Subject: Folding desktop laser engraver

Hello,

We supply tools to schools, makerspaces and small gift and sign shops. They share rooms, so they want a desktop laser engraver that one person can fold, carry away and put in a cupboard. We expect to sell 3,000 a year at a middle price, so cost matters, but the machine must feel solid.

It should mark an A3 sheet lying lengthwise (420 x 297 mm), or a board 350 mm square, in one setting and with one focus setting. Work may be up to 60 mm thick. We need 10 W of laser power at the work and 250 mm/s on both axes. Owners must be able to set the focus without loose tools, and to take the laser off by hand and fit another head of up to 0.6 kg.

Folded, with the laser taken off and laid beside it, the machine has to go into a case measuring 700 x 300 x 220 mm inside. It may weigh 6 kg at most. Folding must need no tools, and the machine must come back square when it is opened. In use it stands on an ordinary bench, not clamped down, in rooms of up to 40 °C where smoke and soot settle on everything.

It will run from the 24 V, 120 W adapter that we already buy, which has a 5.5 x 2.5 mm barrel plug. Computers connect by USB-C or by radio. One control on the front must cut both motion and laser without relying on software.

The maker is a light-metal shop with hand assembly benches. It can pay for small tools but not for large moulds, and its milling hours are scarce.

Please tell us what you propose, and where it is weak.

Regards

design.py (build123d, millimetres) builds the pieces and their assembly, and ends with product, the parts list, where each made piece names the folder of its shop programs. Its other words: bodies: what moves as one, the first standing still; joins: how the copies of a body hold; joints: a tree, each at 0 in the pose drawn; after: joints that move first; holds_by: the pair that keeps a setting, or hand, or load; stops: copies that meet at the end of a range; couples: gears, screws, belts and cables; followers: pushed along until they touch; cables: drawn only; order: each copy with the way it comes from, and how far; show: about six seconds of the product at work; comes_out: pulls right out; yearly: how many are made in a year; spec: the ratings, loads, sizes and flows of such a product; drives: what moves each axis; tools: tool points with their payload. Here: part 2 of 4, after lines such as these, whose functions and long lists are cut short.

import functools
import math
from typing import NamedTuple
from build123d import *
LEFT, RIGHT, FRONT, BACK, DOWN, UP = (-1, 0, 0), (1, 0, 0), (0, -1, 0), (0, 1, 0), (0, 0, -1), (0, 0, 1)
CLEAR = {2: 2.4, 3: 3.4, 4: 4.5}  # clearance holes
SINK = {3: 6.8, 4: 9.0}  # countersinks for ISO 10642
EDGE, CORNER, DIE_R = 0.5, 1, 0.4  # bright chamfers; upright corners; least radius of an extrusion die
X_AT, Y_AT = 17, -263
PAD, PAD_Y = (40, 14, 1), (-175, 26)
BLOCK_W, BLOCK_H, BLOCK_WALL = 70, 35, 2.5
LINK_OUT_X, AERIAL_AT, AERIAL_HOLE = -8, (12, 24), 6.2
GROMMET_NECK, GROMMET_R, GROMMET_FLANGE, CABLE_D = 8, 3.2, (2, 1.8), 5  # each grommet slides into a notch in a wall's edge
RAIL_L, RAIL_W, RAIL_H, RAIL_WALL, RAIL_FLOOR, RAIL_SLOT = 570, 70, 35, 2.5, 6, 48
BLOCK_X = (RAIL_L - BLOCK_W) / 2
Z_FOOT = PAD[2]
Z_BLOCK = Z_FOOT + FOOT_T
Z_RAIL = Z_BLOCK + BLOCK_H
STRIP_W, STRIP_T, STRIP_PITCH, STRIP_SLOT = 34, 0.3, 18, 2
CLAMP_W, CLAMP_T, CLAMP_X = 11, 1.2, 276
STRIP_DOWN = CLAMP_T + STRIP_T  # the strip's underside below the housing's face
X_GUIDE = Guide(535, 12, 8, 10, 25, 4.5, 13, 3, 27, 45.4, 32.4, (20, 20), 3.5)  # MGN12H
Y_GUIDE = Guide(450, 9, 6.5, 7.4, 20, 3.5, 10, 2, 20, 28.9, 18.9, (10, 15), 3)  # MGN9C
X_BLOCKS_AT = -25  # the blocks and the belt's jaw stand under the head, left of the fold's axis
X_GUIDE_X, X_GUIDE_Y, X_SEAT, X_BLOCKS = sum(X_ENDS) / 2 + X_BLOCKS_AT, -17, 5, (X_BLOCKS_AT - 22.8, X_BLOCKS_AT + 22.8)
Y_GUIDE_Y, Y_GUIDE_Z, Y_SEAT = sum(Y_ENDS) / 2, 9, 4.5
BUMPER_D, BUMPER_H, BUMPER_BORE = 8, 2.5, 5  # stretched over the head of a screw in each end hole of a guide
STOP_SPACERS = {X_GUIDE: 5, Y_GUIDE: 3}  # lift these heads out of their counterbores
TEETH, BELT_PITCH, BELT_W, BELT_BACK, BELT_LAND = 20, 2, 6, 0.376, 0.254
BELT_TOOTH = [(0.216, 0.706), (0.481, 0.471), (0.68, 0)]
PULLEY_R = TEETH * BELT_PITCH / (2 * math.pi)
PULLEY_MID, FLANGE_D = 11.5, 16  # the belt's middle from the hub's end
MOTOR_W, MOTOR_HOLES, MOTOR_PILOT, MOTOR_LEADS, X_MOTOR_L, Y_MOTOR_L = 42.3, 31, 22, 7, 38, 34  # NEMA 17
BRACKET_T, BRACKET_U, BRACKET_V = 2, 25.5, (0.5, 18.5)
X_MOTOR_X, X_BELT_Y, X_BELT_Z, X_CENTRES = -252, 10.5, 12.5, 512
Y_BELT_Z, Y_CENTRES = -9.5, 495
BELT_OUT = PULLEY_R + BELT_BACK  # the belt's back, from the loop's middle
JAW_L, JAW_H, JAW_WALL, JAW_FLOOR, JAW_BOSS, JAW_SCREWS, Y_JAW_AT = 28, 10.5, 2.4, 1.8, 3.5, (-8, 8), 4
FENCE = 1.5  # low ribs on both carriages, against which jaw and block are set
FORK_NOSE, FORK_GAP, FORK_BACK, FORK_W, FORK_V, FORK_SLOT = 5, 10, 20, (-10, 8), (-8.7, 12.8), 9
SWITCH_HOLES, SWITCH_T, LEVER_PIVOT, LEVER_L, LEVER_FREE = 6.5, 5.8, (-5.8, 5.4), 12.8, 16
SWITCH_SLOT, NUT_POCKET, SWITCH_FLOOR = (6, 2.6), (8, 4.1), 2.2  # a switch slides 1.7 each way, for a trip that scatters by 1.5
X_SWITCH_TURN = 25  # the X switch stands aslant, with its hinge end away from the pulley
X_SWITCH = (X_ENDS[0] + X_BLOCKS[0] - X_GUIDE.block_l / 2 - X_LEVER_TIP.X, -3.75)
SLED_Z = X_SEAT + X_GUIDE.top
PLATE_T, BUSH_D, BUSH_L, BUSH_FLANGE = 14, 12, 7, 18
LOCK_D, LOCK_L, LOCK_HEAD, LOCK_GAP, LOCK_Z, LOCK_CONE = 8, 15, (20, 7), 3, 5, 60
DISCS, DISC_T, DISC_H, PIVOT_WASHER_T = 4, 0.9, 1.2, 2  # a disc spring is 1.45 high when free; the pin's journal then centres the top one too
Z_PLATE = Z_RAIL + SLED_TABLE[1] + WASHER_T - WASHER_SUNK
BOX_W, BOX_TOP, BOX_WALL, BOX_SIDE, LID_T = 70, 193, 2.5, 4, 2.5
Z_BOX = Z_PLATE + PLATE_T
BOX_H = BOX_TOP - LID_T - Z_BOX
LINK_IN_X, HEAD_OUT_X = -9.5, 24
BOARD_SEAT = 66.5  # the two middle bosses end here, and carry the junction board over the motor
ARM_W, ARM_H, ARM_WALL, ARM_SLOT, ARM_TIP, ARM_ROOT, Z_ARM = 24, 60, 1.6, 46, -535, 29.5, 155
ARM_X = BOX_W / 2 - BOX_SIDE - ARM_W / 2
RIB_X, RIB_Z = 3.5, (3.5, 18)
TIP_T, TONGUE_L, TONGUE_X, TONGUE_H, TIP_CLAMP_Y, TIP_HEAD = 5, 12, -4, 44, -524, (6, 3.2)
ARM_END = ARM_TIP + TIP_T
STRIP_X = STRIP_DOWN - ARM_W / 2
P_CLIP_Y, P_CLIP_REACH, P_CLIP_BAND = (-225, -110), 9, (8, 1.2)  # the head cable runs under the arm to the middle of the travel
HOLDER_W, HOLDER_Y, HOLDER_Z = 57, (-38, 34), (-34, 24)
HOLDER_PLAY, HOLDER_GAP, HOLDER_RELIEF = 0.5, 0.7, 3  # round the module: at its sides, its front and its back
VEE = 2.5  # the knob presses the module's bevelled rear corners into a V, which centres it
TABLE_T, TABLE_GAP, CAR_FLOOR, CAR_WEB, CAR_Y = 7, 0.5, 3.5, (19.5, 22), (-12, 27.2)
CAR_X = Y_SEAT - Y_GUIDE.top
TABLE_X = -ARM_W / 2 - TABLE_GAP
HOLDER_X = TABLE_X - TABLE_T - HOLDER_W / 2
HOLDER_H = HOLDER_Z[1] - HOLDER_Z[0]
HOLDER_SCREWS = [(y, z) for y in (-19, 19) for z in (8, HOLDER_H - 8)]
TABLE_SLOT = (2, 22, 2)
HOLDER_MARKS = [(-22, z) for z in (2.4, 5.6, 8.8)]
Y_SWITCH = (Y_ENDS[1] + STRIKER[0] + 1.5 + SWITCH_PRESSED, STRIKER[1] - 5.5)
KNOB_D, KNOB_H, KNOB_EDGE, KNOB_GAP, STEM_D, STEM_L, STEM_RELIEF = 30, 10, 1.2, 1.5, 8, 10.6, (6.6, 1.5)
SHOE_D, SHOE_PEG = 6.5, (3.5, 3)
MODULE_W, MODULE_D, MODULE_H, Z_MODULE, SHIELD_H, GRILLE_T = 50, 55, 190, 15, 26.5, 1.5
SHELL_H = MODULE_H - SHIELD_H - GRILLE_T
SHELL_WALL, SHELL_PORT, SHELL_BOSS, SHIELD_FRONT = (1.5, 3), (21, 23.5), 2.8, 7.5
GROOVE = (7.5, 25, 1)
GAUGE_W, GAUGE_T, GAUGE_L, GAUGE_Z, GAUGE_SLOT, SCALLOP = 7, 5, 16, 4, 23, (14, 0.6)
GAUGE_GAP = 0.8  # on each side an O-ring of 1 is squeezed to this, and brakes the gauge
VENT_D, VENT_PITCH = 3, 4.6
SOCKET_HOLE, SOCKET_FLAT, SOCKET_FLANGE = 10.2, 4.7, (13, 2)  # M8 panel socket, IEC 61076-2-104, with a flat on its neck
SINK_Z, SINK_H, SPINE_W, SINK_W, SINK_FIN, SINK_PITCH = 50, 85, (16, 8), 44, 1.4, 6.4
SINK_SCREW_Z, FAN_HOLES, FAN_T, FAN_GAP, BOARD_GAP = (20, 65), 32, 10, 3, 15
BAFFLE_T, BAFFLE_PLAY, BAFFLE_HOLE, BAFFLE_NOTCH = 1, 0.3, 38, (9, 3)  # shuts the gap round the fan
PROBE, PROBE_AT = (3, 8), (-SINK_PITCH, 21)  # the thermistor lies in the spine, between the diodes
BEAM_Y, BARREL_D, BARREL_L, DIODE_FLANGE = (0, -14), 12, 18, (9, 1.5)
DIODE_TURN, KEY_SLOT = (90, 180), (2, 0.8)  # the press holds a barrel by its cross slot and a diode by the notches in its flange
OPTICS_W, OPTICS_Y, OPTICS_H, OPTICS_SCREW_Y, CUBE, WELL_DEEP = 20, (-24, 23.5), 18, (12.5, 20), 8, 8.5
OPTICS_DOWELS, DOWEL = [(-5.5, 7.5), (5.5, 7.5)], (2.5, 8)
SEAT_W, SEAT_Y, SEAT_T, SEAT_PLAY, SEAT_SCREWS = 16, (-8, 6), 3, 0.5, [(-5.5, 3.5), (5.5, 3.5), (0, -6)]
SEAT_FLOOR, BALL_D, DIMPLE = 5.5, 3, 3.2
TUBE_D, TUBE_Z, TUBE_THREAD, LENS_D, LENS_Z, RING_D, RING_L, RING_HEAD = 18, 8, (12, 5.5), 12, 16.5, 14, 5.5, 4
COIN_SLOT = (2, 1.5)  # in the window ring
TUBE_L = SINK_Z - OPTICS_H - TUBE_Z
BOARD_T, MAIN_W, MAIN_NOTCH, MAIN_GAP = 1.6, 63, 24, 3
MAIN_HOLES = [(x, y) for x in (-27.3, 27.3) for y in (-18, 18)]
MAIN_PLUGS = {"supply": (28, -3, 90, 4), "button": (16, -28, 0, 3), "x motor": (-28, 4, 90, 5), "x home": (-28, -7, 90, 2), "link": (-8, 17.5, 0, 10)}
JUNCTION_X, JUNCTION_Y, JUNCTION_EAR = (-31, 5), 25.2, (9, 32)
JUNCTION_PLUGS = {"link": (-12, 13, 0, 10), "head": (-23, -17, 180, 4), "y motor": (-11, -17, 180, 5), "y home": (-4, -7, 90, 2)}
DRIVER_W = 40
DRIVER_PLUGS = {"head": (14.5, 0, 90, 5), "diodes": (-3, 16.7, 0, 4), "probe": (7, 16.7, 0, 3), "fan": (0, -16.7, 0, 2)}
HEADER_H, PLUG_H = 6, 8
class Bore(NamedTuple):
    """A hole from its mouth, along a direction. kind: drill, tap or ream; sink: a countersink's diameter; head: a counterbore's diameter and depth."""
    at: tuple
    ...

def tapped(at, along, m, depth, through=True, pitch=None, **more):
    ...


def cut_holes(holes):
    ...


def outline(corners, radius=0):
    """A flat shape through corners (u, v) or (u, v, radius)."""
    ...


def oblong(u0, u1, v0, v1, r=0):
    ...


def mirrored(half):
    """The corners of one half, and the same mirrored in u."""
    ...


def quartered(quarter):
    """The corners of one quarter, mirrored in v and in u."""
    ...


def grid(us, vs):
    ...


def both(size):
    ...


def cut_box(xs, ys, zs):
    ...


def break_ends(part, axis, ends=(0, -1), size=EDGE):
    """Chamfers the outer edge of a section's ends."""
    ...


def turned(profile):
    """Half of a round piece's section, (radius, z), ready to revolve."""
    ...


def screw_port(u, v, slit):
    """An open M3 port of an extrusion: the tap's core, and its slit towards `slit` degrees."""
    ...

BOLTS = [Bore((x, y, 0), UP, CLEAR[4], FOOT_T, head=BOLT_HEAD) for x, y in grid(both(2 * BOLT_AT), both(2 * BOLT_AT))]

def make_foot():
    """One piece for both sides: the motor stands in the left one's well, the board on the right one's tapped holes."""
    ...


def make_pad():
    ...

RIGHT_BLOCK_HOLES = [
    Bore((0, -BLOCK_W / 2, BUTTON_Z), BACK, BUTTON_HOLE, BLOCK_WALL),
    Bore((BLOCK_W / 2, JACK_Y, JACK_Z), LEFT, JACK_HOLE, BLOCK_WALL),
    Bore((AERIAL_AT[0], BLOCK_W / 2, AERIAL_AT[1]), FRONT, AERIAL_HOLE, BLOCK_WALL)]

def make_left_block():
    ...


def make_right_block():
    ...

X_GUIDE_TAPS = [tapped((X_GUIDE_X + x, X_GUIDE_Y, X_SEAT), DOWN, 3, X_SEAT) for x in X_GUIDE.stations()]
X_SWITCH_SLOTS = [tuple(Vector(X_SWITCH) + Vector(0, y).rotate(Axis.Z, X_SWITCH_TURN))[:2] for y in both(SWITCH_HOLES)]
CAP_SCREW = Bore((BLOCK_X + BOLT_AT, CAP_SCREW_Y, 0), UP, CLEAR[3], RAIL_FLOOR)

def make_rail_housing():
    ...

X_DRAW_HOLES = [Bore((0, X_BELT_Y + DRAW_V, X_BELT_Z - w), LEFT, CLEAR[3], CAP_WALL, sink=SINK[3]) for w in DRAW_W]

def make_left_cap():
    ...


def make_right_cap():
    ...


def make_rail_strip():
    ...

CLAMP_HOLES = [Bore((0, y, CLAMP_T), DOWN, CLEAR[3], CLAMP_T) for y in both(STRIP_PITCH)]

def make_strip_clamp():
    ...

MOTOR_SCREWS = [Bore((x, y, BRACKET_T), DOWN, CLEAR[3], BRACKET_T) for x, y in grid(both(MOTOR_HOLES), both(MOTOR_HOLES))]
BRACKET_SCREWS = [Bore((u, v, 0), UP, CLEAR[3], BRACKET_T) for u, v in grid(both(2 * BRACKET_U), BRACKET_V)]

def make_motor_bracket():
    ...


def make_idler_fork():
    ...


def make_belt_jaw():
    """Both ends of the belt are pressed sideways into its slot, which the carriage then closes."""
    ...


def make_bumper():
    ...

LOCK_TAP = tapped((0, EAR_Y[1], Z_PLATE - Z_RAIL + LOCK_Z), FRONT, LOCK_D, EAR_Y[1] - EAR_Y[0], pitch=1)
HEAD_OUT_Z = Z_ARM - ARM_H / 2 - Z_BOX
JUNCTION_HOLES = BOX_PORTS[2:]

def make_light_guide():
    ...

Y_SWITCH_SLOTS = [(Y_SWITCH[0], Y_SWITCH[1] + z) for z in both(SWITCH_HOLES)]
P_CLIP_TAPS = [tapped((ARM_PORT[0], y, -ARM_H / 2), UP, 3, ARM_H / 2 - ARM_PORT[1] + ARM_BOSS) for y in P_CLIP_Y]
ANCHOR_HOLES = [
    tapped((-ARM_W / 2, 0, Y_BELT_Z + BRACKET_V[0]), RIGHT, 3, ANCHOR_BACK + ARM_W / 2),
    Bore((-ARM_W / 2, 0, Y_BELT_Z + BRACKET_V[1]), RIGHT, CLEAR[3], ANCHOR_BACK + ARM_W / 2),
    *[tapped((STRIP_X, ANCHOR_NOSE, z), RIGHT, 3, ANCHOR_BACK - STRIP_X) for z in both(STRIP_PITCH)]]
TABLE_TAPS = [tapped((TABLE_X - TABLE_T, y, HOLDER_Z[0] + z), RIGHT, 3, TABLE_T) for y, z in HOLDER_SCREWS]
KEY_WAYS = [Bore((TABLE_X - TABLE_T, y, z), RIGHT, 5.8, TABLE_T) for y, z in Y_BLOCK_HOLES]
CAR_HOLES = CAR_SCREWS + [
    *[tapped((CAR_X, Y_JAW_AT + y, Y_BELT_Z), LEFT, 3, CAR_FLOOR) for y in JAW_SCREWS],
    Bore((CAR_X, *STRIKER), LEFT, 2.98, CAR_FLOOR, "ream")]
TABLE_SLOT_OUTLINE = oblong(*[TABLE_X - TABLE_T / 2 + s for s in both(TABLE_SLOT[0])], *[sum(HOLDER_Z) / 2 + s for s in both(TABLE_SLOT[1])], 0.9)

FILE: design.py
def y_carriage_section():
    (inner, outer), floor, back = CAR_WEB, CAR_X - CAR_FLOOR, TABLE_X - TABLE_T
    edge = Y_GUIDE_Z + Y_GUIDE.block_w / 2  # the block lies against the upper fence, the jaw against the lower
    half = [(CAR_X, edge), (CAR_X + FENCE, edge), (CAR_X + FENCE, outer - 1), (CAR_X, outer - 1), (CAR_X, outer), (TABLE_X, outer)]
    with BuildSketch() as section:
        add(outline([(back, HOLDER_Z[0]), (TABLE_X, HOLDER_Z[0]), *[(u, -v) for u, v in half[::-1]], *half, (TABLE_X, HOLDER_Z[1]), (back, HOLDER_Z[1])], DIE_R))
        add(outline(oblong(TABLE_X, floor, -inner, inner, DIE_R)), mode=Mode.SUBTRACT)
    return section.sketch


def make_y_carriage():
    with BuildPart() as carriage:
        extrude(Plane.XZ.offset(-HOLDER_Y[0]) * y_carriage_section(), HOLDER_Y[1] - HOLDER_Y[0], dir=BACK)
        for ends in zip(HOLDER_Y, CAR_Y):  # only the table keeps the full length
            cut_box((TABLE_X, ARM_W), ends, both(2 * ARM_H))
        extrude(Plane.XZ.offset(-HOLDER_Y[0]) * outline(TABLE_SLOT_OUTLINE), -TABLE_SLOT[2], mode=Mode.SUBTRACT)
        y, z = HOLDER_Y[0], HOLDER_Z[1]  # the holder's bright edge runs on across the table
        extrude(Plane.YZ.offset(TABLE_X) * outline([(y, z - EDGE), (y + EDGE, z), (y, z)]), TABLE_T, dir=LEFT, mode=Mode.SUBTRACT)
        cut_holes(CAR_HOLES + KEY_WAYS + TABLE_TAPS)
    return carriage.part


HOLDER_OUTLINE = oblong(*both(HOLDER_W), *HOLDER_Y, CORNER)
HOLDER_FRONT = -HOLDER_Y[0] - MODULE_D / 2 - HOLDER_GAP
HOLDER_INNER = MODULE_W / 2 + HOLDER_PLAY
HOLDER_ROOM = mirrored([(HOLDER_INNER, -MODULE_D / 2 - HOLDER_GAP, CORNER), (HOLDER_INNER, MODULE_D / 2 - VEE - HOLDER_PLAY, CORNER),
                        (MODULE_W / 2 - VEE - HOLDER_RELIEF, MODULE_D / 2 + HOLDER_RELIEF, CORNER)])
# With the module out, the holder's screws are reached through its left wall, and the head is set square on the machine.
TABLE_SCREWS = [Bore((HOLDER_INNER, y, z), RIGHT, CLEAR[3], HOLDER_W / 2 - HOLDER_INNER, head=(6, 1)) for y, z in HOLDER_SCREWS]
DRIVER_WAYS = [Bore((-HOLDER_W / 2, y, z), RIGHT, 6.5, HOLDER_W / 2 - HOLDER_INNER) for y, z in HOLDER_SCREWS]
HOLDER_HOLES = TABLE_SCREWS + DRIVER_WAYS + [
    tapped((0, HOLDER_Y[0], HOLDER_H / 2), BACK, STEM_D, HOLDER_FRONT, pitch=1),
    *[Bore((x, HOLDER_Y[0], z), BACK, 2, 1.5, through=False) for x, z in HOLDER_MARKS]]


def holder_section():
    with BuildSketch() as section:
        add(outline(HOLDER_OUTLINE))
        add(outline(HOLDER_ROOM), mode=Mode.SUBTRACT)
    return section.sketch


def make_holder():
    with BuildPart() as holder:
        extrude(holder_section(), HOLDER_H)
        for end in (0, -1):
            chamfer(holder.faces().sort_by(Axis.Z)[end].edges(), EDGE)
        cut_holes(HOLDER_HOLES)
    return holder.part


# The knob's rear face lies on z = 0, its stem below.
SHOE_T = KNOB_GAP + HOLDER_FRONT + HOLDER_GAP - STEM_L
KNOB_PROFILE = [(0, SHOE_PEG[1] + 0.5 - STEM_L), (SHOE_PEG[0] / 2, SHOE_PEG[1] + 0.5 - STEM_L), (SHOE_PEG[0] / 2, -STEM_L), (STEM_D / 2 - 0.7, -STEM_L), (STEM_D / 2, 0.7 - STEM_L),
                (STEM_D / 2, -STEM_RELIEF[1]), (STEM_RELIEF[0] / 2, -STEM_RELIEF[1]), (STEM_RELIEF[0] / 2, 0), (KNOB_D / 2 - EDGE, 0), (KNOB_D / 2, EDGE),
                (KNOB_D / 2, KNOB_H - KNOB_EDGE), (KNOB_D / 2 - KNOB_EDGE, KNOB_H), (0, KNOB_H)]
SHOE_PROFILE = [(0, -SHOE_T), (SHOE_D / 2, -SHOE_T), (SHOE_D / 2, 0), (SHOE_PEG[0] / 2 + 0.045, 0), (SHOE_PEG[0] / 2 + 0.045, SHOE_PEG[1] - 0.4), (SHOE_PEG[0] / 2 - 0.355, SHOE_PEG[1]), (0, SHOE_PEG[1])]


def make_knob():
    with BuildPart() as knob:
        revolve(turned(KNOB_PROFILE), Axis.Z)
    return knob.part


def make_clamp_shoe():
    with BuildPart() as shoe:
        revolve(turned(SHOE_PROFILE), Axis.Z)
    return shoe.part


# ---------------------------------------------------------------- laser module

MODULE_OUTLINE = mirrored([(MODULE_W / 2, -MODULE_D / 2, CORNER), (MODULE_W / 2, MODULE_D / 2 - VEE, CORNER), (MODULE_W / 2 - VEE, MODULE_D / 2, CORNER)])
SHELL_INNER = (MODULE_W / 2 - SHELL_WALL[0], MODULE_D / 2 - SHELL_WALL[1])
SHELL_PORTS = grid(*[both(2 * s) for s in SHELL_PORT])
SHIELD_PORTS = SHELL_PORTS[1:]  # the gauge's pin passes the fourth corner
GROOVE_OUTLINE = oblong(*both(GROOVE[0]), SHELL_H - GROOVE[1], SHELL_H + 6, 3.2)
SINK_SCREWS = [Bore((0, MODULE_D / 2, SINK_Z - SHIELD_H + z), FRONT, CLEAR[3], SHELL_WALL[1], sink=SINK[3]) for z in SINK_SCREW_Z]
GRILLE_TAPS = [tapped((x, y, SHELL_H), DOWN, 3, 7.5, False) for x, y in SHELL_PORTS]
SHIELD_TAPS = [tapped((x, y, 0), UP, 3, 8, False) for x, y in SHIELD_PORTS]


def module_room(play=0):
    (w, d), (x, y) = [s - play for s in SHELL_INNER], [s - SHELL_BOSS - play for s in SHELL_PORT]
    return quartered([(w, y, DIE_R), (x, y, 2.5 + play), (x, d, DIE_R)])


def shell_section():
    with BuildSketch() as section:
        add(outline(MODULE_OUTLINE))
        add(outline(module_room()), mode=Mode.SUBTRACT)
        for x, y in SHELL_PORTS:
            add(screw_port(x, y, math.degrees(math.atan2(-y / abs(y), -x / abs(x)))), mode=Mode.SUBTRACT)
    return section.sketch


def make_module_shell():
    with BuildPart() as shell:
        extrude(shell_section(), SHELL_H)
        break_ends(shell, Axis.Z, [0])
        extrude(Plane.XZ.offset(MODULE_D / 2) * outline(GROOVE_OUTLINE), -GROOVE[2], mode=Mode.SUBTRACT)
        cut_holes(SINK_SCREWS + GRILLE_TAPS + SHIELD_TAPS)
    return shell.part


GAUGE_Y = (GAUGE_T - MODULE_D) / 2
GAUGE_PIN = (3, 30, 6.5)  # diameter, length, and how far it reaches past the middle
GAUGE_WELL = oblong(*both(GAUGE_W + 2 * GAUGE_GAP), -6, GAUGE_SLOT, 3.2)
SHIELD_SCREWS = [Bore((x, y, 0), UP, CLEAR[3], SHIELD_H, head=TIP_HEAD) for x, y in SHIELD_PORTS]
GAUGE_PIN_HOLE = Bore((-MODULE_W / 2, GAUGE_Y, GAUGE_Z), RIGHT, GAUGE_PIN[0], MODULE_W / 2 + GAUGE_PIN[2] + 0.5, through=False)


def shield_section():
    (w, d), (x, y), front = SHELL_INNER, [s - SHELL_BOSS - 1.2 for s in SHELL_PORT], SHIELD_FRONT - MODULE_D / 2
    with BuildSketch() as section:
        add(outline(MODULE_OUTLINE))
        add(outline(mirrored([(w, front, 2), (w, y, 1), (x, y, 3), (x, d, 1)])), mode=Mode.SUBTRACT)
    return section.sketch


def make_shield():
    with BuildPart() as shield:
        extrude(shield_section(), SHIELD_H)
        break_ends(shield, Axis.Z)
        extrude(Plane.XZ.offset(MODULE_D / 2) * outline(GAUGE_WELL), -GAUGE_T, mode=Mode.SUBTRACT)
        with BuildSketch(Plane.XZ.offset(MODULE_D / 2)):
            with Locations((0, GAUGE_Z)):
                Circle(SCALLOP[0] / 2)
        extrude(amount=-SCALLOP[1], mode=Mode.SUBTRACT)
        cut_holes([*SHIELD_SCREWS, GAUGE_PIN_HOLE])
    return shield.part


GAUGE_HOLES = [Bore((GAUGE_W / 2, 0, 0), LEFT, GAUGE_PIN[0] + 0.2, GAUGE_W)]


def gauge_section():
    """Swung down, its end stands at the focus, 12 under the shield. A groove crosses its face, and its tip is undercut so that a nail hooks behind it."""
    half, groove, lip = GAUGE_T / 2, 10.5, 1.2
    tip = [(half, GAUGE_L - GAUGE_T + lip), (lip - half, GAUGE_L, DIE_R), (-half, GAUGE_L, DIE_R)]
    return outline([(-half, 0.1 - half, half - 0.1), (half, 0.1 - half, half - 0.1), *tip, (-half, groove + 0.5), (0.5 - half, groove), (-half, groove - 0.5)])


def make_focus_gauge():
    with BuildPart() as gauge:
        extrude(Plane.YZ * gauge_section(), GAUGE_W / 2, both=True)
        cut_holes(GAUGE_HOLES)
    return gauge.part


GRILLE_SCREWS = [Bore((x, y, GRILLE_T), DOWN, CLEAR[3], GRILLE_T) for x, y in SHELL_PORTS]
VENTS = [(x, y) for row in range(-5, 6) for x, y in [((k + row % 2 / 2) * VENT_PITCH, row * VENT_PITCH * math.sqrt(3) / 2) for k in range(-5, 5)]
         if abs(x) < 21 and math.hypot(x, y) > 8.5 and all(math.dist((x, y), port) > 6 for port in SHELL_PORTS)]
GRILLE_OUTLINE = MODULE_OUTLINE + mirrored([(-GROOVE[0] / 2, -MODULE_D / 2, 0), (GROOVE[2] - GROOVE[0] / 2, GROOVE[2] - MODULE_D / 2, 1)])  # the shell's groove runs out through it


def make_grille():
    with BuildPart() as grille:
        with BuildSketch():
            add(outline(GRILLE_OUTLINE))
            Circle(SOCKET_HOLE / 2, mode=Mode.SUBTRACT)
            add(outline(oblong(*both(SOCKET_HOLE), SOCKET_FLAT, SOCKET_HOLE / 2 + 1)))
            with Locations(*VENTS):
                Circle(VENT_D / 2, mode=Mode.SUBTRACT)
        extrude(amount=GRILLE_T)
        cut_holes(GRILLE_SCREWS)
    return grille.part


FAN_PORTS = grid(both(FAN_HOLES), both(FAN_HOLES))
WIRE_WAY = DIODE_FLANGE[0] - 1  # runs on above each barrel; its rim keeps the diode in its seat
BARREL_SEATS = [Bore((0, y, 0), UP, BARREL_D, BARREL_L, "bore", False, sink=BARREL_D + 0.6, flat=True) for y in BEAM_Y]
PROBE_HOLE = Bore((PROBE[1] + 1, *PROBE_AT), LEFT, PROBE[0] + 0.1, PROBE[1] + 1, through=False)
SINK_HOLES = BARREL_SEATS + [
    PROBE_HOLE,
    *[Bore((x, y, 0), UP, DOWEL[0] + 0.02, DOWEL[1] / 2 + 0.5, "ream", False) for x, y in OPTICS_DOWELS],
    *[tapped((0, y, 0), UP, 3, 8.5, False) for y in OPTICS_SCREW_Y],
    *[tapped((x, y, SINK_H), DOWN, 3, 10.5, False) for x, y in FAN_PORTS],
    *[tapped((0, SHELL_INNER[1], z), FRONT, 3, 7, False) for z in SINK_SCREW_Z]]


def sink_section():
    """The spine is wide round the barrels, and narrow behind them."""
    wide, narrow = SPINE_W[0] / 2, SPINE_W[1] / 2
    fins = [c for k in range(-2, 4) for y, tip in [((k - 0.5) * SINK_PITCH, wide + 4 if k == 2 else SINK_W / 2)]
            for c in [(wide if k <= 2 else narrow, y - SINK_FIN / 2, 1.5), (tip, y - SINK_FIN / 2, 0.6), (tip, y + SINK_FIN / 2, 0.6), (wide if k < 2 else narrow, y + SINK_FIN / 2, 1.5)]]
    with BuildSketch() as section:
        add(outline(mirrored([(wide, 2 - SHELL_INNER[1], 2), *fins, (narrow, SHELL_INNER[1], 1)])))
        with Locations(*FAN_PORTS):
            Circle(3)
        with Locations(*[(0, y) for y in BEAM_Y]):
            Circle(WIRE_WAY / 2, mode=Mode.SUBTRACT)
    return section.sketch


def make_heat_sink():
    with BuildPart() as sink:
        extrude(sink_section(), SINK_H)
        cut_holes(SINK_HOLES)
    return sink.part


def baffle_outline():
    """The shell's room, with a notch at the back for the leads."""
    room, back = module_room(BAFFLE_PLAY), SHELL_INNER[1] - BAFFLE_PLAY
    notch = mirrored([(BAFFLE_NOTCH[0] / 2, back, DIE_R), (BAFFLE_NOTCH[0] / 2, back - BAFFLE_NOTCH[1], 1)])
    return room[:len(room) // 2] + notch + room[len(room) // 2:]


def make_fan_baffle():
    with BuildPart() as baffle:
        extrude(outline(baffle_outline()), BAFFLE_T)
        cut_holes([Bore((0, 0, 0), UP, BAFFLE_HOLE, BAFFLE_T), *[Bore((x, y, 0), UP, CLEAR[3], BAFFLE_T) for x, y in FAN_PORTS]])
    return baffle.part


COLLIMATOR = (9, 8)  # M9 x 0.5; it works 4.2 before the diode's window
BARREL_BORE, BARREL_TAPPED, DIODE_SEAT = 8.5, 10, DIODE_FLANGE[0] - 0.04
BARREL_PROFILE = [(COLLIMATOR[0] / 2, 0), (BARREL_D / 2 + 0.015, 0), (BARREL_D / 2 + 0.015, BARREL_L - 0.6), (BARREL_D / 2 - 0.2, BARREL_L), (DIODE_SEAT / 2 + 0.2, BARREL_L),
                  (DIODE_SEAT / 2, BARREL_L - 0.3), (DIODE_SEAT / 2, BARREL_L - DIODE_FLANGE[1]), (3.5, BARREL_L - DIODE_FLANGE[1]), (3.5, BARREL_TAPPED + 4), (BARREL_BORE / 2, BARREL_TAPPED + 4),
                  (BARREL_BORE / 2, BARREL_TAPPED), (COLLIMATOR[0] / 2, BARREL_TAPPED)]


def make_diode_barrel():
    with BuildPart() as barrel:
        revolve(turned(BARREL_PROFILE), Axis.Z)
        cut_box(both(2 * BARREL_D), both(KEY_SLOT[0]), (0, KEY_SLOT[1]))
    return barrel.part


OPTICS_OUTLINE = oblong(*both(OPTICS_W), *OPTICS_Y)
OPTICS_WELL = oblong(-CUBE / 2, CUBE / 2 + 0.4, BEAM_Y[1], CUBE / 2 + 3, 2.6)  # the cube is glued against its left wall
SEAT_OUTLINE = oblong(*both(SEAT_W), *SEAT_Y, 2.5)
SEAT_POCKET = oblong(*both(SEAT_W + 2 * SEAT_PLAY), BEAM_Y[1] + SEAT_Y[0] - SEAT_PLAY, BEAM_Y[1] + SEAT_Y[1] + SEAT_PLAY, 3)
BALL_RISE = BALL_D / math.sqrt(2) - DIMPLE / 2  # the ball's middle, above the face with its dimple
OPTICS_SCREWS = [Bore((0, y, 0), UP, CLEAR[3], OPTICS_H) for y in OPTICS_SCREW_Y]
MIRROR_SCREWS = [Bore((x, BEAM_Y[1] + y, 0), UP, CLEAR[2], SEAT_FLOOR) for x, y in SEAT_SCREWS]
OPTICS_PINS = [Bore((x, y, OPTICS_H), DOWN, DOWEL[0] - 0.02, DOWEL[1] / 2, "ream", False) for x, y in OPTICS_DOWELS]
TUBE_TAP, BEAM_WAY = tapped((0, 0, 0), UP, TUBE_THREAD[0], 7, False, 1, flat=True), Bore((0, 0, OPTICS_H - WELL_DEEP), DOWN, 7, 1)


def make_optical_block():
    with BuildPart() as block:
        extrude(outline(OPTICS_OUTLINE), OPTICS_H)
        extrude(Plane.XY.offset(OPTICS_H) * outline(OPTICS_WELL), -WELL_DEEP, mode=Mode.SUBTRACT)
        extrude(Plane.XY.offset(OPTICS_H) * outline(SEAT_POCKET), SEAT_FLOOR - OPTICS_H, mode=Mode.SUBTRACT)
        with Locations((0, BEAM_Y[1], SEAT_FLOOR)):
            Cone(0, DIMPLE / 2, DIMPLE / 2, align=(Align.CENTER, Align.CENTER, Align.MAX), mode=Mode.SUBTRACT)
        cut_holes(OPTICS_SCREWS + MIRROR_SCREWS + OPTICS_PINS + [TUBE_TAP, BEAM_WAY])
    return block.part


SEAT_HOLES = [Bore((0, 0, 0), UP, 1.6, SEAT_T, sink=DIMPLE), *[tapped((x, y, 0), UP, 2, SEAT_T) for x, y in SEAT_SCREWS]]


def make_mirror_seat():
    with BuildPart() as seat:
        extrude(outline(SEAT_OUTLINE), SEAT_T)
        cut_holes(SEAT_HOLES)
    return seat.part


BEAM_D, LENS_RIM, LENS_BULGE, RELIEF = 8, 1.5, 1.208, 1.5
LENS_SEAT = LENS_Z - TUBE_Z + LENS_RIM
TUBE_TAPPED = RING_L + 1.5
TUBE_PROFILE = [(RING_D / 2, 0), (TUBE_D / 2 - EDGE, 0), (TUBE_D / 2, EDGE), (TUBE_D / 2, TUBE_L), (TUBE_THREAD[0] / 2 - 0.7, TUBE_L), (TUBE_THREAD[0] / 2 - 0.7, TUBE_L + RELIEF),
                (TUBE_THREAD[0] / 2, TUBE_L + RELIEF), (TUBE_THREAD[0] / 2, TUBE_L + TUBE_THREAD[1] - 0.7), (TUBE_THREAD[0] / 2 - 0.7, TUBE_L + TUBE_THREAD[1]), (BEAM_D / 2, TUBE_L + TUBE_THREAD[1]),
                (BEAM_D / 2, LENS_SEAT + 1.5), (LENS_D / 2 - 0.3, LENS_SEAT + 1.5), (LENS_D / 2 - 0.3, LENS_SEAT + 0.12), (LENS_D / 2 + 0.05, LENS_SEAT + 0.12), (LENS_D / 2 + 0.05, TUBE_TAPPED + 1.6),
                (RING_D / 2 - 0.5, TUBE_TAPPED + 1.6), (RING_D / 2 - 0.5, TUBE_TAPPED), (RING_D / 2, TUBE_TAPPED)]
WINDOW = (10, 1)
RING_PROFILE = [(BEAM_D / 2, -RING_HEAD), (TUBE_D / 2 - EDGE, -RING_HEAD), (TUBE_D / 2, EDGE - RING_HEAD), (TUBE_D / 2, 0), (RING_D / 2 - 0.7, 0), (RING_D / 2 - 0.7, RELIEF), (RING_D / 2, RELIEF),
                (RING_D / 2, RING_L - 0.6), (RING_D / 2 - 0.6, RING_L), (WINDOW[0] / 2 + 0.05, RING_L), (WINDOW[0] / 2 + 0.05, RING_L - WINDOW[1] - 0.2), (BEAM_D / 2, RING_L - WINDOW[1] - 0.2)]


def make_lens_tube():
    with BuildPart() as tube:
        revolve(turned(TUBE_PROFILE), Axis.Z)
    return tube.part


def make_window_ring():
    with BuildPart() as ring:
        revolve(turned(RING_PROFILE), Axis.Z)
        cut_box(both(2 * TUBE_D), both(COIN_SLOT[0]), (-RING_HEAD, COIN_SLOT[1] - RING_HEAD))
    return ring.part


# ---------------------------------------------------------------- boards

MAIN_OUTLINE = quartered([(MAIN_W / 2, MAIN_NOTCH, 1), (MAIN_NOTCH, MAIN_NOTCH, 2), (MAIN_NOTCH, MAIN_W / 2, 1)])
JUNCTION_HALF = [(JUNCTION_X[1], JUNCTION_Y, 2), *[(JUNCTION_HOLES[0][0] + side * JUNCTION_EAR[0] / 2, y, 1) for side in (1, -1) for y in (JUNCTION_Y, JUNCTION_EAR[1])[::side]], (JUNCTION_X[0], JUNCTION_Y, 2)]
JUNCTION_OUTLINE = JUNCTION_HALF + [(u, -v, r) for u, v, r in JUNCTION_HALF[::-1]]
DRIVER_OUTLINE = oblong(*both(DRIVER_W), *both(DRIVER_W), 3)


def bare_board(corners, holes, d):
    with BuildPart() as board:
        extrude(outline(corners), BOARD_T)
        cut_holes([Bore((x, y, 0), UP, d, BOARD_T) for x, y in holes])
    return board.part


def make_main_board():
    return bare_board(MAIN_OUTLINE, MAIN_HOLES, 3.2)


def make_junction_board():
    return bare_board(JUNCTION_OUTLINE, JUNCTION_HOLES, 4.3)


def make_driver_board():
    return bare_board(DRIVER_OUTLINE, FAN_PORTS, 3.2)


# ---------------------------------------------------------------- bought parts

@functools.cache
def round_part(*profile):
    with BuildPart() as part:
        revolve(turned(list(profile)), Axis.Z)
    return part.part


def ring(bore, d, high):
    return round_part((bore / 2, 0), (d / 2, 0), (d / 2, high), (bore / 2, high))


def dowel(d, length):
    return round_part((0, 0), (0.4 * d, 0), (d / 2, 0.1 * d), (d / 2, length - 0.1 * d), (0.4 * d, length), (0, length))


@functools.cache
def screw(kind, m, length):
    """Its head bears on z = 0 (a countersunk head and a set screw end there), the shank points down."""
    r = m / 2
    head, key, socket = {
        "cap": ([(r, 0), ({2: 1.9, 3: 2.75, 4: 3.5}.get(m), 0), ({2: 1.9, 3: 2.75, 4: 3.5}.get(m), m, 0.1 * m), (0, m)], {2: 1.5, 3: 2.5, 4: 3}.get(m), 0.55 * m),
        "button": ([(r, 0), (0.95 * m, 0), (0.95 * m, 0.1 * m), (0.75 * m, 0.37 * m), (0.42 * m, 0.55 * m), (0, 0.55 * m)], {3: 2, 4: 2.5}.get(m), 0.35 * m),
        "wafer": ([(r, 0), (2.75, 0), (2.75, 0.8, 0.3), (0, 0.8)], 1.5, 1.5),
        "sunk": ([(r, -0.62 * m), (1.12 * m, 0), (0, 0)], {3: 2, 4: 2.5}.get(m), 0.44 * m),
        "set": ([(r, 0), (0, 0)], r, 0.6 * m),
        "pan": ([(r, 0), (0.95 * m, 0), (0.95 * m, 0.8 * m, 0.4 * m), (0, 0.8 * m)], 1.6, 0.45 * m)}[kind]
    tip = [(0.2, -length), (r, 0.8 * m - length)] if kind == "pan" else [(0.38 * m, -length), (r, 0.12 * m - length)]
    with BuildPart() as part:
        revolve(turned([(0, -length), *tip, *head]), Axis.Z)
        with BuildSketch(Plane.XY.offset(head[-1][1])):
            RegularPolygon(key / 2, 6, major_radius=False)
        extrude(amount=-socket, mode=Mode.SUBTRACT)
    return part.part


@functools.cache
def nut(m, flats, high, collar=0):
    with BuildPart() as part:
        with BuildSketch():
            RegularPolygon(flats / 2, 6, major_radius=False)
        extrude(amount=high)
        if collar:
            with Locations((0, 0, high + collar / 2)):
                Cone(flats / 2 - 0.5, 0.4 * flats, collar)
        Cylinder(m / 2, 4 * high, mode=Mode.SUBTRACT)
    return part.part


def guide_section(guide, play):
    w, n, h = guide.wide / 2 + play, guide.waist / 2 + play, guide.high
    return Plane.YZ * outline(mirrored([(w, -play), (w, h * 0.45), (n, h * 0.58), (n, h * 0.68), (w, h * 0.8), (w, h * 0.95 + play), (w - h * 0.05, h + play)]))


def make_guide_rail(guide):
    with BuildPart() as rail:
        extrude(guide_section(guide, 0), guide.length / 2, both=True)
        cut_holes([Bore((x, 0, guide.high), DOWN, 3.5, guide.high, head=(6, guide.sink)) for x in guide.stations()])
    return rail.part


@functools.cache
def make_guide_block(guide):
    with BuildPart() as block:
        with Locations((0, 0, guide.gap)):
            Box(guide.steel_l, guide.block_w, guide.top - guide.gap, align=(Align.CENTER, Align.CENTER, Align.MIN))
            chamfer(block.edges().filter_by(Axis.X).group_by(Axis.Z)[-1], DIE_R)
            Box(guide.block_l, guide.block_w * 0.97, (guide.top - guide.gap) * 0.95, align=(Align.CENTER, Align.CENTER, Align.MIN))  # end caps and wipers
        extrude(guide_section(guide, 0.1), guide.block_l, both=True, mode=Mode.SUBTRACT)
        cut_holes([Bore((x, y, guide.top), DOWN, 3, guide.deep) for x, y in grid(*map(both, guide.holes))])
    return block.part


def make_motor(length):
    """Its flange lies on z = 0 and its leads leave at -y."""
    with BuildPart() as motor:
        for top, thick, corner in ((0, 8, 4.5), (-8, length - 17, 6), (9 - length, 9, 4.5)):  # front cap, stator, rear cap
            extrude(Plane.XY.offset(top) * outline(quartered([(MOTOR_W / 2, MOTOR_W / 2 - corner), (MOTOR_W / 2 - corner, MOTOR_W / 2)])), -thick)
        Cylinder(MOTOR_PILOT / 2, 2, align=(Align.CENTER, Align.CENTER, Align.MIN))
        with Locations((0, -MOTOR_W / 2, MOTOR_LEADS - length)):
            Box(7, 2, 3)  # where the four leads come out
        cut_holes([Bore((0, 0, 2), DOWN, 5.1, 9), *[Bore((x, y, 0), DOWN, 3, 4.5) for x, y in grid(both(MOTOR_HOLES), both(MOTOR_HOLES))]])
    return motor.part


@functools.cache
def make_motor_shaft():
    with BuildPart() as shaft:
        revolve(turned([(0, -6.8), (2.5, -6.8), (2.5, 23.7), (2.2, 24), (0, 24)]), Axis.Z)
        cut_box((-3, 3), (2, 3), (4, 24))  # the flat
    return shaft.part


def toothed_rim():
    with BuildSketch() as rim:
        Circle(PULLEY_R - BELT_LAND - 0.002)
        with PolarLocations(PULLEY_R - BELT_LAND, TEETH):
            add(outline([(0.3, 0.7), (-0.75, 0.56, 0.4), (-0.75, -0.56, 0.4), (0.3, -0.7)]), mode=Mode.SUBTRACT)
    return rim.sketch


@functools.cache
def make_pulley():
    """With holes for its two set screws, one of them on the shaft's flat."""
    with BuildPart() as pulley:
        revolve(turned([(0, 0), (FLANGE_D / 2, 0), (FLANGE_D / 2, 8), (4, 8), (4, 15), (FLANGE_D / 2, 15), (FLANGE_D / 2, 16), (0, 16)]), Axis.Z)
        extrude(Plane.XY.offset(8) * toothed_rim(), 7)
        cut_holes([Bore((0, 0, 0), UP, 5, 16), Bore((FLANGE_D / 2, 0, 4.5), LEFT, 3, 7), Bore((0, FLANGE_D / 2, 4.5), FRONT, 3, 7)])
    return pulley.part


@functools.cache
def make_idler_wheel():
    with BuildPart() as wheel:
        revolve(turned([(0, -4.2), (FLANGE_D / 2, -4.2), (FLANGE_D / 2, -3.5), (4, -3.5), (4, 3.5), (FLANGE_D / 2, 3.5), (FLANGE_D / 2, 4.2), (0, 4.2)]), Axis.Z)
        extrude(toothed_rim(), 3.5, both=True)
        Cylinder(2.55, 9, mode=Mode.SUBTRACT)
    return wheel.part


def belt_point(centres, s, h):
    """The point s along the loop, clockwise from the top of the pulley, and h outside the pitch line."""
    r, half = PULLEY_R + h, math.pi * PULLEY_R
    side, s = (1, s) if s < centres + half else (-1, s - centres - half)
    x, y = (s, r) if s < centres else (centres + r * math.sin((s - centres) / PULLEY_R), r * math.cos((s - centres) / PULLEY_R))
    return (x, y) if side > 0 else (centres - x, -y)


def make_belt(centres):
    tooth = [(-u, deep) for u, deep in BELT_TOOTH[::-1]] + BELT_TOOTH
    inside = [belt_point(centres, (k + 0.5) * BELT_PITCH + u, -BELT_LAND - deep) for k in range(centres + TEETH) for u, deep in tooth]
    with BuildSketch(Plane.XY.offset(-BELT_W / 2)) as back:
        with Locations((centres / 2, 0)):
            SlotCenterToCenter(centres, 2 * BELT_OUT)
    with BuildPart() as belt:
        extrude(Face(back.sketch.face().outer_wire(), [Wire.make_polygon([(x, y, -BELT_W / 2) for x, y in inside])]), BELT_W, dir=UP, clean=False)
    return belt.part

@functools.cache
def make_switch_case():
    """It lies on z = 0 with its holes on the x axis, the lever towards +y."""
    with BuildPart() as case:
        extrude(outline(oblong(-6.4, 6.4, -1.5, 5, 0.4)), SWITCH_T)
        with Locations(*[(x, -3.25, SWITCH_T / 2) for x in (-5.08, 0, 5.08)]):
            Box(0.5, 3.5, 1.2)
        with Locations(*[(*LEVER_PIVOT, z) for z in (0.65, SWITCH_T - 0.65)]):
            Box(1.2, 1.2, 1.3)  # the lever's two ears
        cut_holes([Bore((x, 0, 0), UP, 2.1, SWITCH_T) for x in both(SWITCH_HOLES)])
    return case.part


@functools.cache
def make_switch_lever():
    with BuildPart() as lever:
        with Locations(Location((*LEVER_PIVOT, SWITCH_T / 2), (0, 0, LEVER_FREE))):
            Box(LEVER_L, 0.3, SWITCH_T - 2.7, align=(Align.MIN, Align.CENTER, Align.CENTER))
            Cylinder(0.35, SWITCH_T - 2.7)
    return lever.part


@functools.cache
def make_cable_clip():
    with BuildPart() as clip:
        with BuildSketch(Plane.YZ):
            add(outline(oblong(-3.8, 3.8, 0, 5, 0.3)))
            add(outline(oblong(-3, 3, 0.8, 4.2, 0.3)), mode=Mode.SUBTRACT)
        extrude(amount=4, both=True)
    return clip.part


@functools.cache
def make_p_clip():
    """It lies on z = 0 with its hole at the origin, and the cable runs along x."""
    wide, band = P_CLIP_BAND
    with BuildPart() as clip:
        with BuildSketch(Plane.YZ):
            add(outline(oblong(-wide / 2, P_CLIP_REACH, 0, 2 * band)))
            with Locations((P_CLIP_REACH, CABLE_D / 2 + band)):
                Circle(CABLE_D / 2 + band)
                Circle(CABLE_D / 2, mode=Mode.SUBTRACT)
        extrude(amount=wide / 2, both=True)
        cut_holes([Bore((0, 0, 0), UP, 3.2, 2 * band)])
    return clip.part


@functools.cache
def make_grommet():
    """The wall's outer face lies on z = 0 and its edge along the flat top."""
    half, (wide, thick) = GROMMET_NECK / 2, GROMMET_FLANGE
    with BuildPart() as grommet:
        extrude(outline(mirrored([(half, -half, GROMMET_R), (half, half)])), -BOX_WALL)
        for level in (0, -BOX_WALL - thick):
            extrude(Plane.XY.offset(level) * outline(mirrored([(half + wide, -half - wide, GROMMET_R + wide), (half + wide, half)])), thick)
        Cylinder(CABLE_D / 2, 4 * BOX_WALL, mode=Mode.SUBTRACT)
    return grommet.part


@functools.cache
def make_o_ring(bore, cord):
    with BuildPart() as o_ring:
        Torus((bore + cord) / 2, cord / 2)
    return o_ring.part


def make_button_body():
    with BuildPart() as body:
        revolve(turned([(0, -26), (7, -26), (7, -15), (8, -15), (8, 0), (9, 0), (9, 1.2), (8.2, 2), (6.1, 2), (6.1, -3.1), (0, -3.1)]), Axis.Z)
        with Locations(*[(x, y, -29.5) for x, y in ((-4, 0), (0, 0), (4, 0), (0, -4), (0, 4))]):
            Box(0.5, 2.8, 7)
    return body.part


def make_jack():
    with BuildPart() as jack:
        revolve(turned([(0, -14), (6, -14), (6, 0), (6.9, 0), (6.9, 1.5), (6.4, 2), (2.75, 2), (2.75, -8), (1.25, -8), (1.25, 1), (0, 1)]), Axis.Z)
        with Locations((0, -4, -16.25), (0, 0, -16.25), (0, 4, -16.25)):
            Box(2.2, 0.4, 4.5)
    return jack.part


SUPPLY_PLUG = (21, 9, 14)  # how far it stands out, its diameter, and the length of its tail


def make_supply_plug():
    out, d, tail = SUPPLY_PLUG
    with BuildPart() as plug:
        revolve(turned([(1.25, -9.5), (2.75, -9.5), (2.75, 0), (d / 2, 0), (d / 2, out, 0.45 * d), (0, out), (0, 0), (1.25, 0)]), Axis.Z)
        with Locations(Plane((0, 0, out - d / 2), z_dir=BACK)):
            Cone(3.6, 2.8, tail, align=(Align.CENTER, Align.CENTER, Align.MIN))
    return plug.part


SOCKET_NECK, SOCKET_DEEP, SOCKET_TAGS = (10, 10), 7, 3


def make_head_socket():
    """Its flange bears on z = 0."""
    (flange, top), (neck, length) = SOCKET_FLANGE, SOCKET_NECK
    with BuildPart() as socket:
        revolve(turned([(0, -length), (neck / 2, -length), (neck / 2, 0), (flange / 2, 0), (flange / 2, top, 0.4), (4, top), (4, top - SOCKET_DEEP), (0, top - SOCKET_DEEP)]), Axis.Z)
        cut_box(both(neck), (SOCKET_FLAT - 0.1, neck), (-length, 0))
        with Locations(*[(x, y, -length - SOCKET_TAGS / 2) for x, y in grid(both(3), both(3))]):
            Cylinder(0.6, SOCKET_TAGS)
    return socket.part


HEAD_PLUG_Z, HEAD_PLUG_END, HEAD_PLUG_IN = 11, 25, 5.5  # its cable's axis above the socket, where the cable begins, and how far it screws in


def make_head_plug():
    with BuildPart() as plug:
        revolve(turned([(0, -HEAD_PLUG_IN), (3.5, -HEAD_PLUG_IN), (4, 0.5 - HEAD_PLUG_IN), (4, 0), (6.5, 0), (6.5, 4, 0.4), (0, 4)]), Axis.Z)
        extrude(Plane.XY.offset(4) * outline(oblong(-7, 7, -4.5, 4.5, 2)), HEAD_PLUG_Z - 4)
        ribs = [p for x in (18.5, 20.7, 22.9) for p in ((x, 3.3), (x + 0.8, 3.3), (x + 0.8, 6.1 - x / 11), (x + 2, 6.1 - x / 11))]
        grip = [(-6.5, 0), (-6.5, 5.5, 1.5), (10, 5.5), (18.5, 4.5), *ribs, (HEAD_PLUG_END, 3), (HEAD_PLUG_END, 0)]
        revolve(Plane.XZ * Pos(0, HEAD_PLUG_Z) * outline(grip), Axis((0, 0, HEAD_PLUG_Z), RIGHT))
        extrude(Plane.XZ * outline(oblong(-3, 3, HEAD_PLUG_Z - 0.5, HEAD_PLUG_Z + 2, 0.8)), 5.9)  # the window of its lamp
    return plug.part


@functools.cache
def make_header(poles):
    """A JST PH header on z = 0, with its keyed plug in it."""
    with BuildPart() as header:
        extrude(outline(oblong(*both(2 * poles + 1.9), -2.25, 2.25)), HEADER_H)
        extrude(Plane.XY.offset(HEADER_H) * outline(oblong(*both(2 * poles + 1.8), -1.7, 1.7)), PLUG_H - HEADER_H)
    return header.part


def make_fan_frame():
    with BuildPart() as frame:
        with BuildSketch():
            RectangleRounded(40, 40, 3.4)
            Circle(18.7, mode=Mode.SUBTRACT)
        extrude(amount=FAN_T)
        with BuildSketch():
            Circle(10.5)
            with PolarLocations(14.5, 3, -90):
                Rectangle(9.5, 3.8)
        extrude(amount=2)
        cut_holes([Bore((x, y, 0), UP, 3.5, FAN_T) for x, y in FAN_PORTS])
    return frame.part


def make_fan_rotor():
    with BuildPart() as rotor:
        revolve(turned([(0, 2.4), (10.5, 2.4), (10.5, 9.5, 0.8), (0, 9.5)]), Axis.Z)
        with PolarLocations(13.5, 7):
            with Locations((0, 0, 6)):
                Box(8, 8.5, 0.7, rotation=(40, 0, 0))
    return rotor.part


def make_diode():
    """TO-9, its flange's back on z = 0, shining along z; the pin at +x is its anode."""
    with BuildPart() as diode:
        revolve(turned([(0, 0), (DIODE_FLANGE[0] / 2, 0), (DIODE_FLANGE[0] / 2, DIODE_FLANGE[1]), (3.3, DIODE_FLANGE[1]), (3.3, 5.3), (0, 5.3)]), Axis.Z)
        with Locations((-1.27, 0, -3), (1.27, 0, -3)):
            Cylinder(0.3, 6)
        with PolarLocations(DIODE_FLANGE[0] / 2, 2):  # two notches, in line with the pins
            Box(0.7, 0.7, 4 * DIODE_FLANGE[1], rotation=(0, 0, 45), mode=Mode.SUBTRACT)
    return diode.part


def make_glass(corners):
    with BuildPart() as glass:
        extrude(Plane.YZ * outline(corners), CUBE / 2, both=True)
    return glass.part


def make_lens():
    with BuildPart() as lens:
        with BuildSketch(Plane.XZ):
            with BuildLine():
                TangentArc((0, LENS_RIM + LENS_BULGE), (LENS_D / 2, LENS_RIM), tangent=(1, 0))
                Polyline((LENS_D / 2, LENS_RIM), (LENS_D / 2, 0), (0, 0), (0, LENS_RIM + LENS_BULGE))
            make_face()
        revolve(axis=Axis.Z)
    return lens.part


def make_ball():
    with BuildPart() as ball:
        Sphere(BALL_D / 2)
    return ball.part


# ---------------------------------------------------------------- where things stand

def frame(origin, x_dir, z_dir):
    return Plane(origin, x_dir=x_dir, z_dir=z_dir).location


def spot(place, *point):
    return [round(v, 3) for v in (place * Pos(*point)).position]


RAIL = Pos(0, 0, Z_RAIL)
FEET = [Pos(x, 0, Z_FOOT) for x in (-BLOCK_X, BLOCK_X)]
BLOCKS = [Pos(x, 0, Z_BLOCK) for x in (-BLOCK_X, BLOCK_X)]
RIGHT_CAP = RAIL * Pos(RAIL_L / 2, 0, 0)
MAIN = BLOCKS[1] * Pos(0, 0, MAIN_GAP)
BUTTON = BLOCKS[1] * frame(RIGHT_BLOCK_HOLES[0].at, RIGHT, FRONT)
JACK = BLOCKS[1] * frame(RIGHT_BLOCK_HOLES[1].at, DOWN, RIGHT)
AERIAL = BLOCKS[1] * frame(RIGHT_BLOCK_HOLES[2].at, RIGHT, BACK)
SLED = RAIL * Pos(X_AT, 0, 0)
PLATE = Pos(X_AT, 0, Z_PLATE)
BOX = Pos(X_AT, 0, Z_BOX)
LID = Pos(X_AT, 0, BOX_TOP - LID_T)
JUNCTION = BOX * Pos(0, 0, BOARD_SEAT)
ARM = Pos(X_AT + ARM_X, 0, Z_ARM)
TIP = ARM * Pos(0, ARM_END, 0)
ANCHOR = ARM * Pos(0, -BRACKET_U, 0)
P_CLIPS = [ARM * frame(hole.at, BACK, DOWN) for hole in P_CLIP_TAPS]
CAR = ARM * Pos(0, Y_AT, 0)
HOLDER = CAR * Pos(HOLDER_X, 0, HOLDER_Z[0])
KNOB = HOLDER * frame((0, HOLDER_Y[0] - KNOB_GAP, HOLDER_H / 2), RIGHT, FRONT)
MODULE = Pos(X_AT + ARM_X + HOLDER_X, Y_AT, Z_MODULE)
SHELL = MODULE * Pos(0, 0, SHIELD_H)
HEAT_SINK = MODULE * Pos(0, 0, SINK_Z)
OPTICS = HEAT_SINK * Pos(0, 0, -OPTICS_H)
MIRROR_SEAT = OPTICS * Pos(0, BEAM_Y[1], SEAT_FLOOR + 2 * BALL_RISE)
BARRELS = [HEAT_SINK * Pos(0, y, 0) * Rot(0, 0, turn) for y, turn in zip(BEAM_Y, DIODE_TURN)]
THERMISTOR = HEAT_SINK * frame((0, *PROBE_AT), BACK, RIGHT)
BAFFLE = HEAT_SINK * Pos(0, 0, SINK_H + FAN_GAP)
FAN = BAFFLE * Pos(0, 0, BAFFLE_T)
DRIVER = FAN * Pos(0, 0, FAN_T + BOARD_GAP)
GRILLE = SHELL * Pos(0, 0, SHELL_H)
HEAD_SOCKET = GRILLE * Pos(0, 0, GRILLE_T)
HEAD_PLUG = HEAD_SOCKET * Pos(0, 0, SOCKET_FLANGE[1])
X_RAIL = RAIL * Pos(X_GUIDE_X, X_GUIDE_Y, X_SEAT)
Y_RAIL = ARM * frame((Y_SEAT, Y_GUIDE_Y, Y_GUIDE_Z), BACK, LEFT)
STOPS = [rail * Pos(g.stations()[end], 0, g.high - g.sink + STOP_SPACERS[g]) for rail, g in ((X_RAIL, X_GUIDE), (Y_RAIL, Y_GUIDE)) for end in (0, -1)]
X_BELT = RAIL * Pos(X_MOTOR_X, X_BELT_Y, X_BELT_Z)
Y_BELT = ARM * frame((0, 0, Y_BELT_Z), FRONT, RIGHT)
X_BRACKET = RAIL * frame((X_MOTOR_X, X_BELT_Y, -BRACKET_T), LEFT, UP)
Y_BRACKET = ARM * frame((-ARM_W / 2 - BRACKET_T, 0, Y_BELT_Z), BACK, RIGHT)
X_FORK = X_BELT * frame((X_CENTRES, 0, 0), LEFT, DOWN)
Y_FORK = Y_BELT * frame((Y_CENTRES, 0, 0), LEFT, UP)
X_JAW = SLED * Pos(X_BLOCKS_AT, X_BELT_Y, SLED_Z - JAW_H)
Y_JAW = CAR * frame((CAR_X + JAW_H, Y_JAW_AT, Y_BELT_Z), BACK, LEFT)
X_HOME = RAIL * frame((*X_SWITCH, RAIL_FLOOR), FRONT, UP) * Rot(0, 0, X_SWITCH_TURN)
Y_HOME = ARM * frame((RIB_X, *Y_SWITCH), UP, LEFT) * Pos(0, 0, SWITCH_T / 2) * Rot(180, 0, 0) * Pos(0, 0, -SWITCH_T / 2)
SWITCH_SEATS = [RAIL * Pos(x, y, RAIL_FLOOR) for x, y in X_SWITCH_SLOTS] + [ARM * frame((RIB_X, y, z), BACK, LEFT) for y, z in Y_SWITCH_SLOTS]
MESH = Rot(0, 0, 180 / TEETH)  # half a tooth
PULLEYS = [belt * MESH * Pos(0, 0, -PULLEY_MID) for belt in (X_BELT, Y_BELT)]
RAIL_CLAMPS = [RAIL * Pos(x, 0, RAIL_H - CLAMP_T) for x in (-CLAMP_X, CLAMP_X)]
ARM_CLAMP = ARM * frame((STRIP_X - STRIP_T, TIP_CLAMP_Y, 0), FRONT, LEFT)
Y_SPACERS = [ARM * frame((RIB_X, y, Y_BELT_Z + BRACKET_V[1]), BACK, LEFT) for y in both(2 * BRACKET_U)]
STACK = PLATE * Pos(0, 0, PLATE_T + 1)  # on the upper bush's flange
DISC_SEATS = [STACK * Pos(0, 0, PIVOT_WASHER_T + (k + k % 2) * DISC_H) * Rot(180 * (k % 2), 0, 0) for k in range(DISCS)]  # in series
SHOULDER = STACK * Pos(0, 0, PIVOT_WASHER_T + DISCS * DISC_H)
LOCK = SLED * LOCK_TAP.seat(LOCK_GAP)
GROMMETS = [place * Pos(0, -GROMMET_NECK / 2, 0) for place in (
    BLOCKS[1] * frame((LINK_OUT_X, BLOCK_W / 2, BLOCK_H), LEFT, BACK), BOX * frame((LINK_IN_X, BOX_W / 2, BOX_H), LEFT, BACK), BOX * frame((HEAD_OUT_X, -BOX_W / 2, HEAD_OUT_Z), RIGHT, FRONT))]
HEADERS = {f"{board} {name}": (place * Pos(x, y, BOARD_T) * Rot(0, 0, turn), poles)
           for board, place, plugs in (("main", MAIN, MAIN_PLUGS), ("junction", JUNCTION, JUNCTION_PLUGS), ("driver", DRIVER, DRIVER_PLUGS)) for name, (x, y, turn, poles) in plugs.items()}


def headers(poles):
    return [place for place, n in HEADERS.values() if n == poles]


if __name__ == "__main__":
    pad, clamp, bracket, fork, jaw, bumper = make_pad(), make_strip_clamp(), make_motor_bracket(), make_idler_fork(), make_belt_jaw(), make_bumper()
    foot, light_guide, barrel, diode = make_foot(), make_light_guide(), make_diode_barrel(), make_diode()
    assembly = Compound(children=[
        RAIL * make_rail_housing(),  # Rail housing-1
        *[place * foot for place in FEET],  # Foot
        *[place * Pos(0, y, -PAD[2]) * pad for place in FEET for y in PAD_Y],  # Pad
        BLOCKS[0] * make_left_block(),  # Left block-1
        BLOCKS[1] * make_right_block(),  # Right block-1
        *[place * h.seat() * screw("cap", 4, 45) for place in FEET for h in BOLTS if h.at[0] * place.position.X < 0],  # Inner bolt
        *[place * h.seat() * screw("cap", 4, 50) for place in FEET for h in BOLTS if h.at[0] * place.position.X > 0],  # Outer bolt
        Rot(0, 0, 180) * RIGHT_CAP * make_left_cap(),  # Left cap-1
        RIGHT_CAP * make_right_cap(),  # Right cap-1
        RAIL * CAP_SCREW.seat() * screw("cap", 3, 12),  # Cap screw-1
        RAIL * Pos(0, 0, RAIL_H - STRIP_DOWN) * make_rail_strip(),  # Rail strip-1
        *[place * clamp for place in [*RAIL_CLAMPS, ARM_CLAMP]],  # Strip clamp
        *[place * h.seat() * screw("wafer", 3, 6) for place in [*RAIL_CLAMPS, ARM_CLAMP] for h in CLAMP_HOLES],  # Strip screw
        *[ANCHOR * h.seat(STRIP_T) * screw("wafer", 3, 6) for h in ANCHOR_HOLES[2:]],  # Strip root screw
        X_RAIL * make_guide_rail(X_GUIDE),  # X guide-1
        *[SLED * Pos(x, X_GUIDE_Y, X_SEAT) * make_guide_block(X_GUIDE) for x in X_BLOCKS],  # X block
        *[RAIL * h.seat(X_GUIDE.high - X_GUIDE.sink) * screw("cap", 3, 8) for h in X_GUIDE_TAPS[1:-1]],  # X guide screw
        *[place * Pos(0, 0, -STOP_SPACERS[X_GUIDE]) * ring(3.2, 6, STOP_SPACERS[X_GUIDE]) for place in STOPS[:2]],  # X stop spacer
        *[place * Pos(0, 0, -STOP_SPACERS[Y_GUIDE]) * ring(3.2, 6, STOP_SPACERS[Y_GUIDE]) for place in STOPS[2:]],  # Y stop spacer
        *[place * screw("cap", 3, 12) for place in STOPS[:2]],  # X stop screw
        *[place * screw("cap", 3, 10) for place in STOPS[2:]],  # Y stop screw
        *[place * Pos(0, 0, 3 - BUMPER_H) * bumper for place in STOPS],  # Bumper
        *[place * bracket for place in (X_BRACKET, Y_BRACKET)],  # Motor bracket
        X_BRACKET * Rot(0, 0, -90) * make_motor(X_MOTOR_L),  # X motor-1
        X_BRACKET * Rot(0, 0, 180) * MESH * make_motor_shaft(),  # X motor shaft-1
        *[place * h.seat() * screw("button", 3, 6) for place in (X_BRACKET, Y_BRACKET) for h in MOTOR_SCREWS],  # Motor screw
        *[X_BRACKET * h.seat() * screw("cap", 3, 8) for h in BRACKET_SCREWS],  # X bracket screw
        *[place * make_pulley() for place in PULLEYS],  # Pulley
        *[place * Plane((x, y, 4.5), z_dir=(x, y, 0)).location * screw("set", 3, 5) for place in PULLEYS for x, y in ((7.5, 0), (0, 7))],  # Pulley screw
        X_BELT * make_belt(X_CENTRES),  # X belt-1
        *[place * fork for place in (X_FORK, Y_FORK)],  # Idler fork
        *[place * make_idler_wheel() for place in (X_FORK * MESH, Y_FORK)],  # Idler wheel
        *[place * Pos(0, 0, -4.45) * ring(3, 5, 8.9) for place in (X_FORK, Y_FORK)],  # Idler bearing
        *[place * Pos(0, 0, FORK_W[0]) * dowel(3, 18) for place in (X_FORK, Y_FORK)],  # Idler pin
        *[RIGHT_CAP * h.seat() * screw("sunk", 3, 10) for h in X_DRAW_HOLES],  # X draw screw
        *[place * make_switch_case() for place in (X_HOME, Y_HOME)],  # Home switch
        *[place * make_switch_lever() for place in (X_HOME, Y_HOME)],  # Switch lever
        *[place * Pos(0, 0, SWITCH_T) * screw("cap", 2, 10) for place in SWITCH_SEATS],  # Switch screw
        *[place * Pos(0, 0, -SWITCH_FLOOR - 1.6) * nut(2, 4, 1.6) for place in SWITCH_SEATS],  # Switch nut
        BUTTON * make_button_body(),  # Button body-1
        BUTTON * round_part((0, -0.5), (6, -0.5), (6, 2.3, 0.25), (0, 2.3)),  # Button-1
        BUTTON * Pos(0, 0, -BLOCK_WALL - 3) * nut(16, 18, 3),  # Button nut-1
        JACK * make_jack(),  # Supply socket-1
        JACK * Pos(0, 0, -BLOCK_WALL - 4.3) * nut(12, 14, 4.3),  # Socket nut-1
        JACK * Pos(0, 0, 2) * make_supply_plug(),  # Supply plug-1
        AERIAL * round_part((0, -8), (3, -8), (3, 0), (7, 0), (7, 5, 3), (0, 5)),  # Aerial-1
        AERIAL * Pos(0, 0, -BLOCK_WALL - 3.2) * nut(6, 10, 3.2),  # Aerial nut-1
        *[place * make_grommet() for place in GROMMETS],  # Grommet
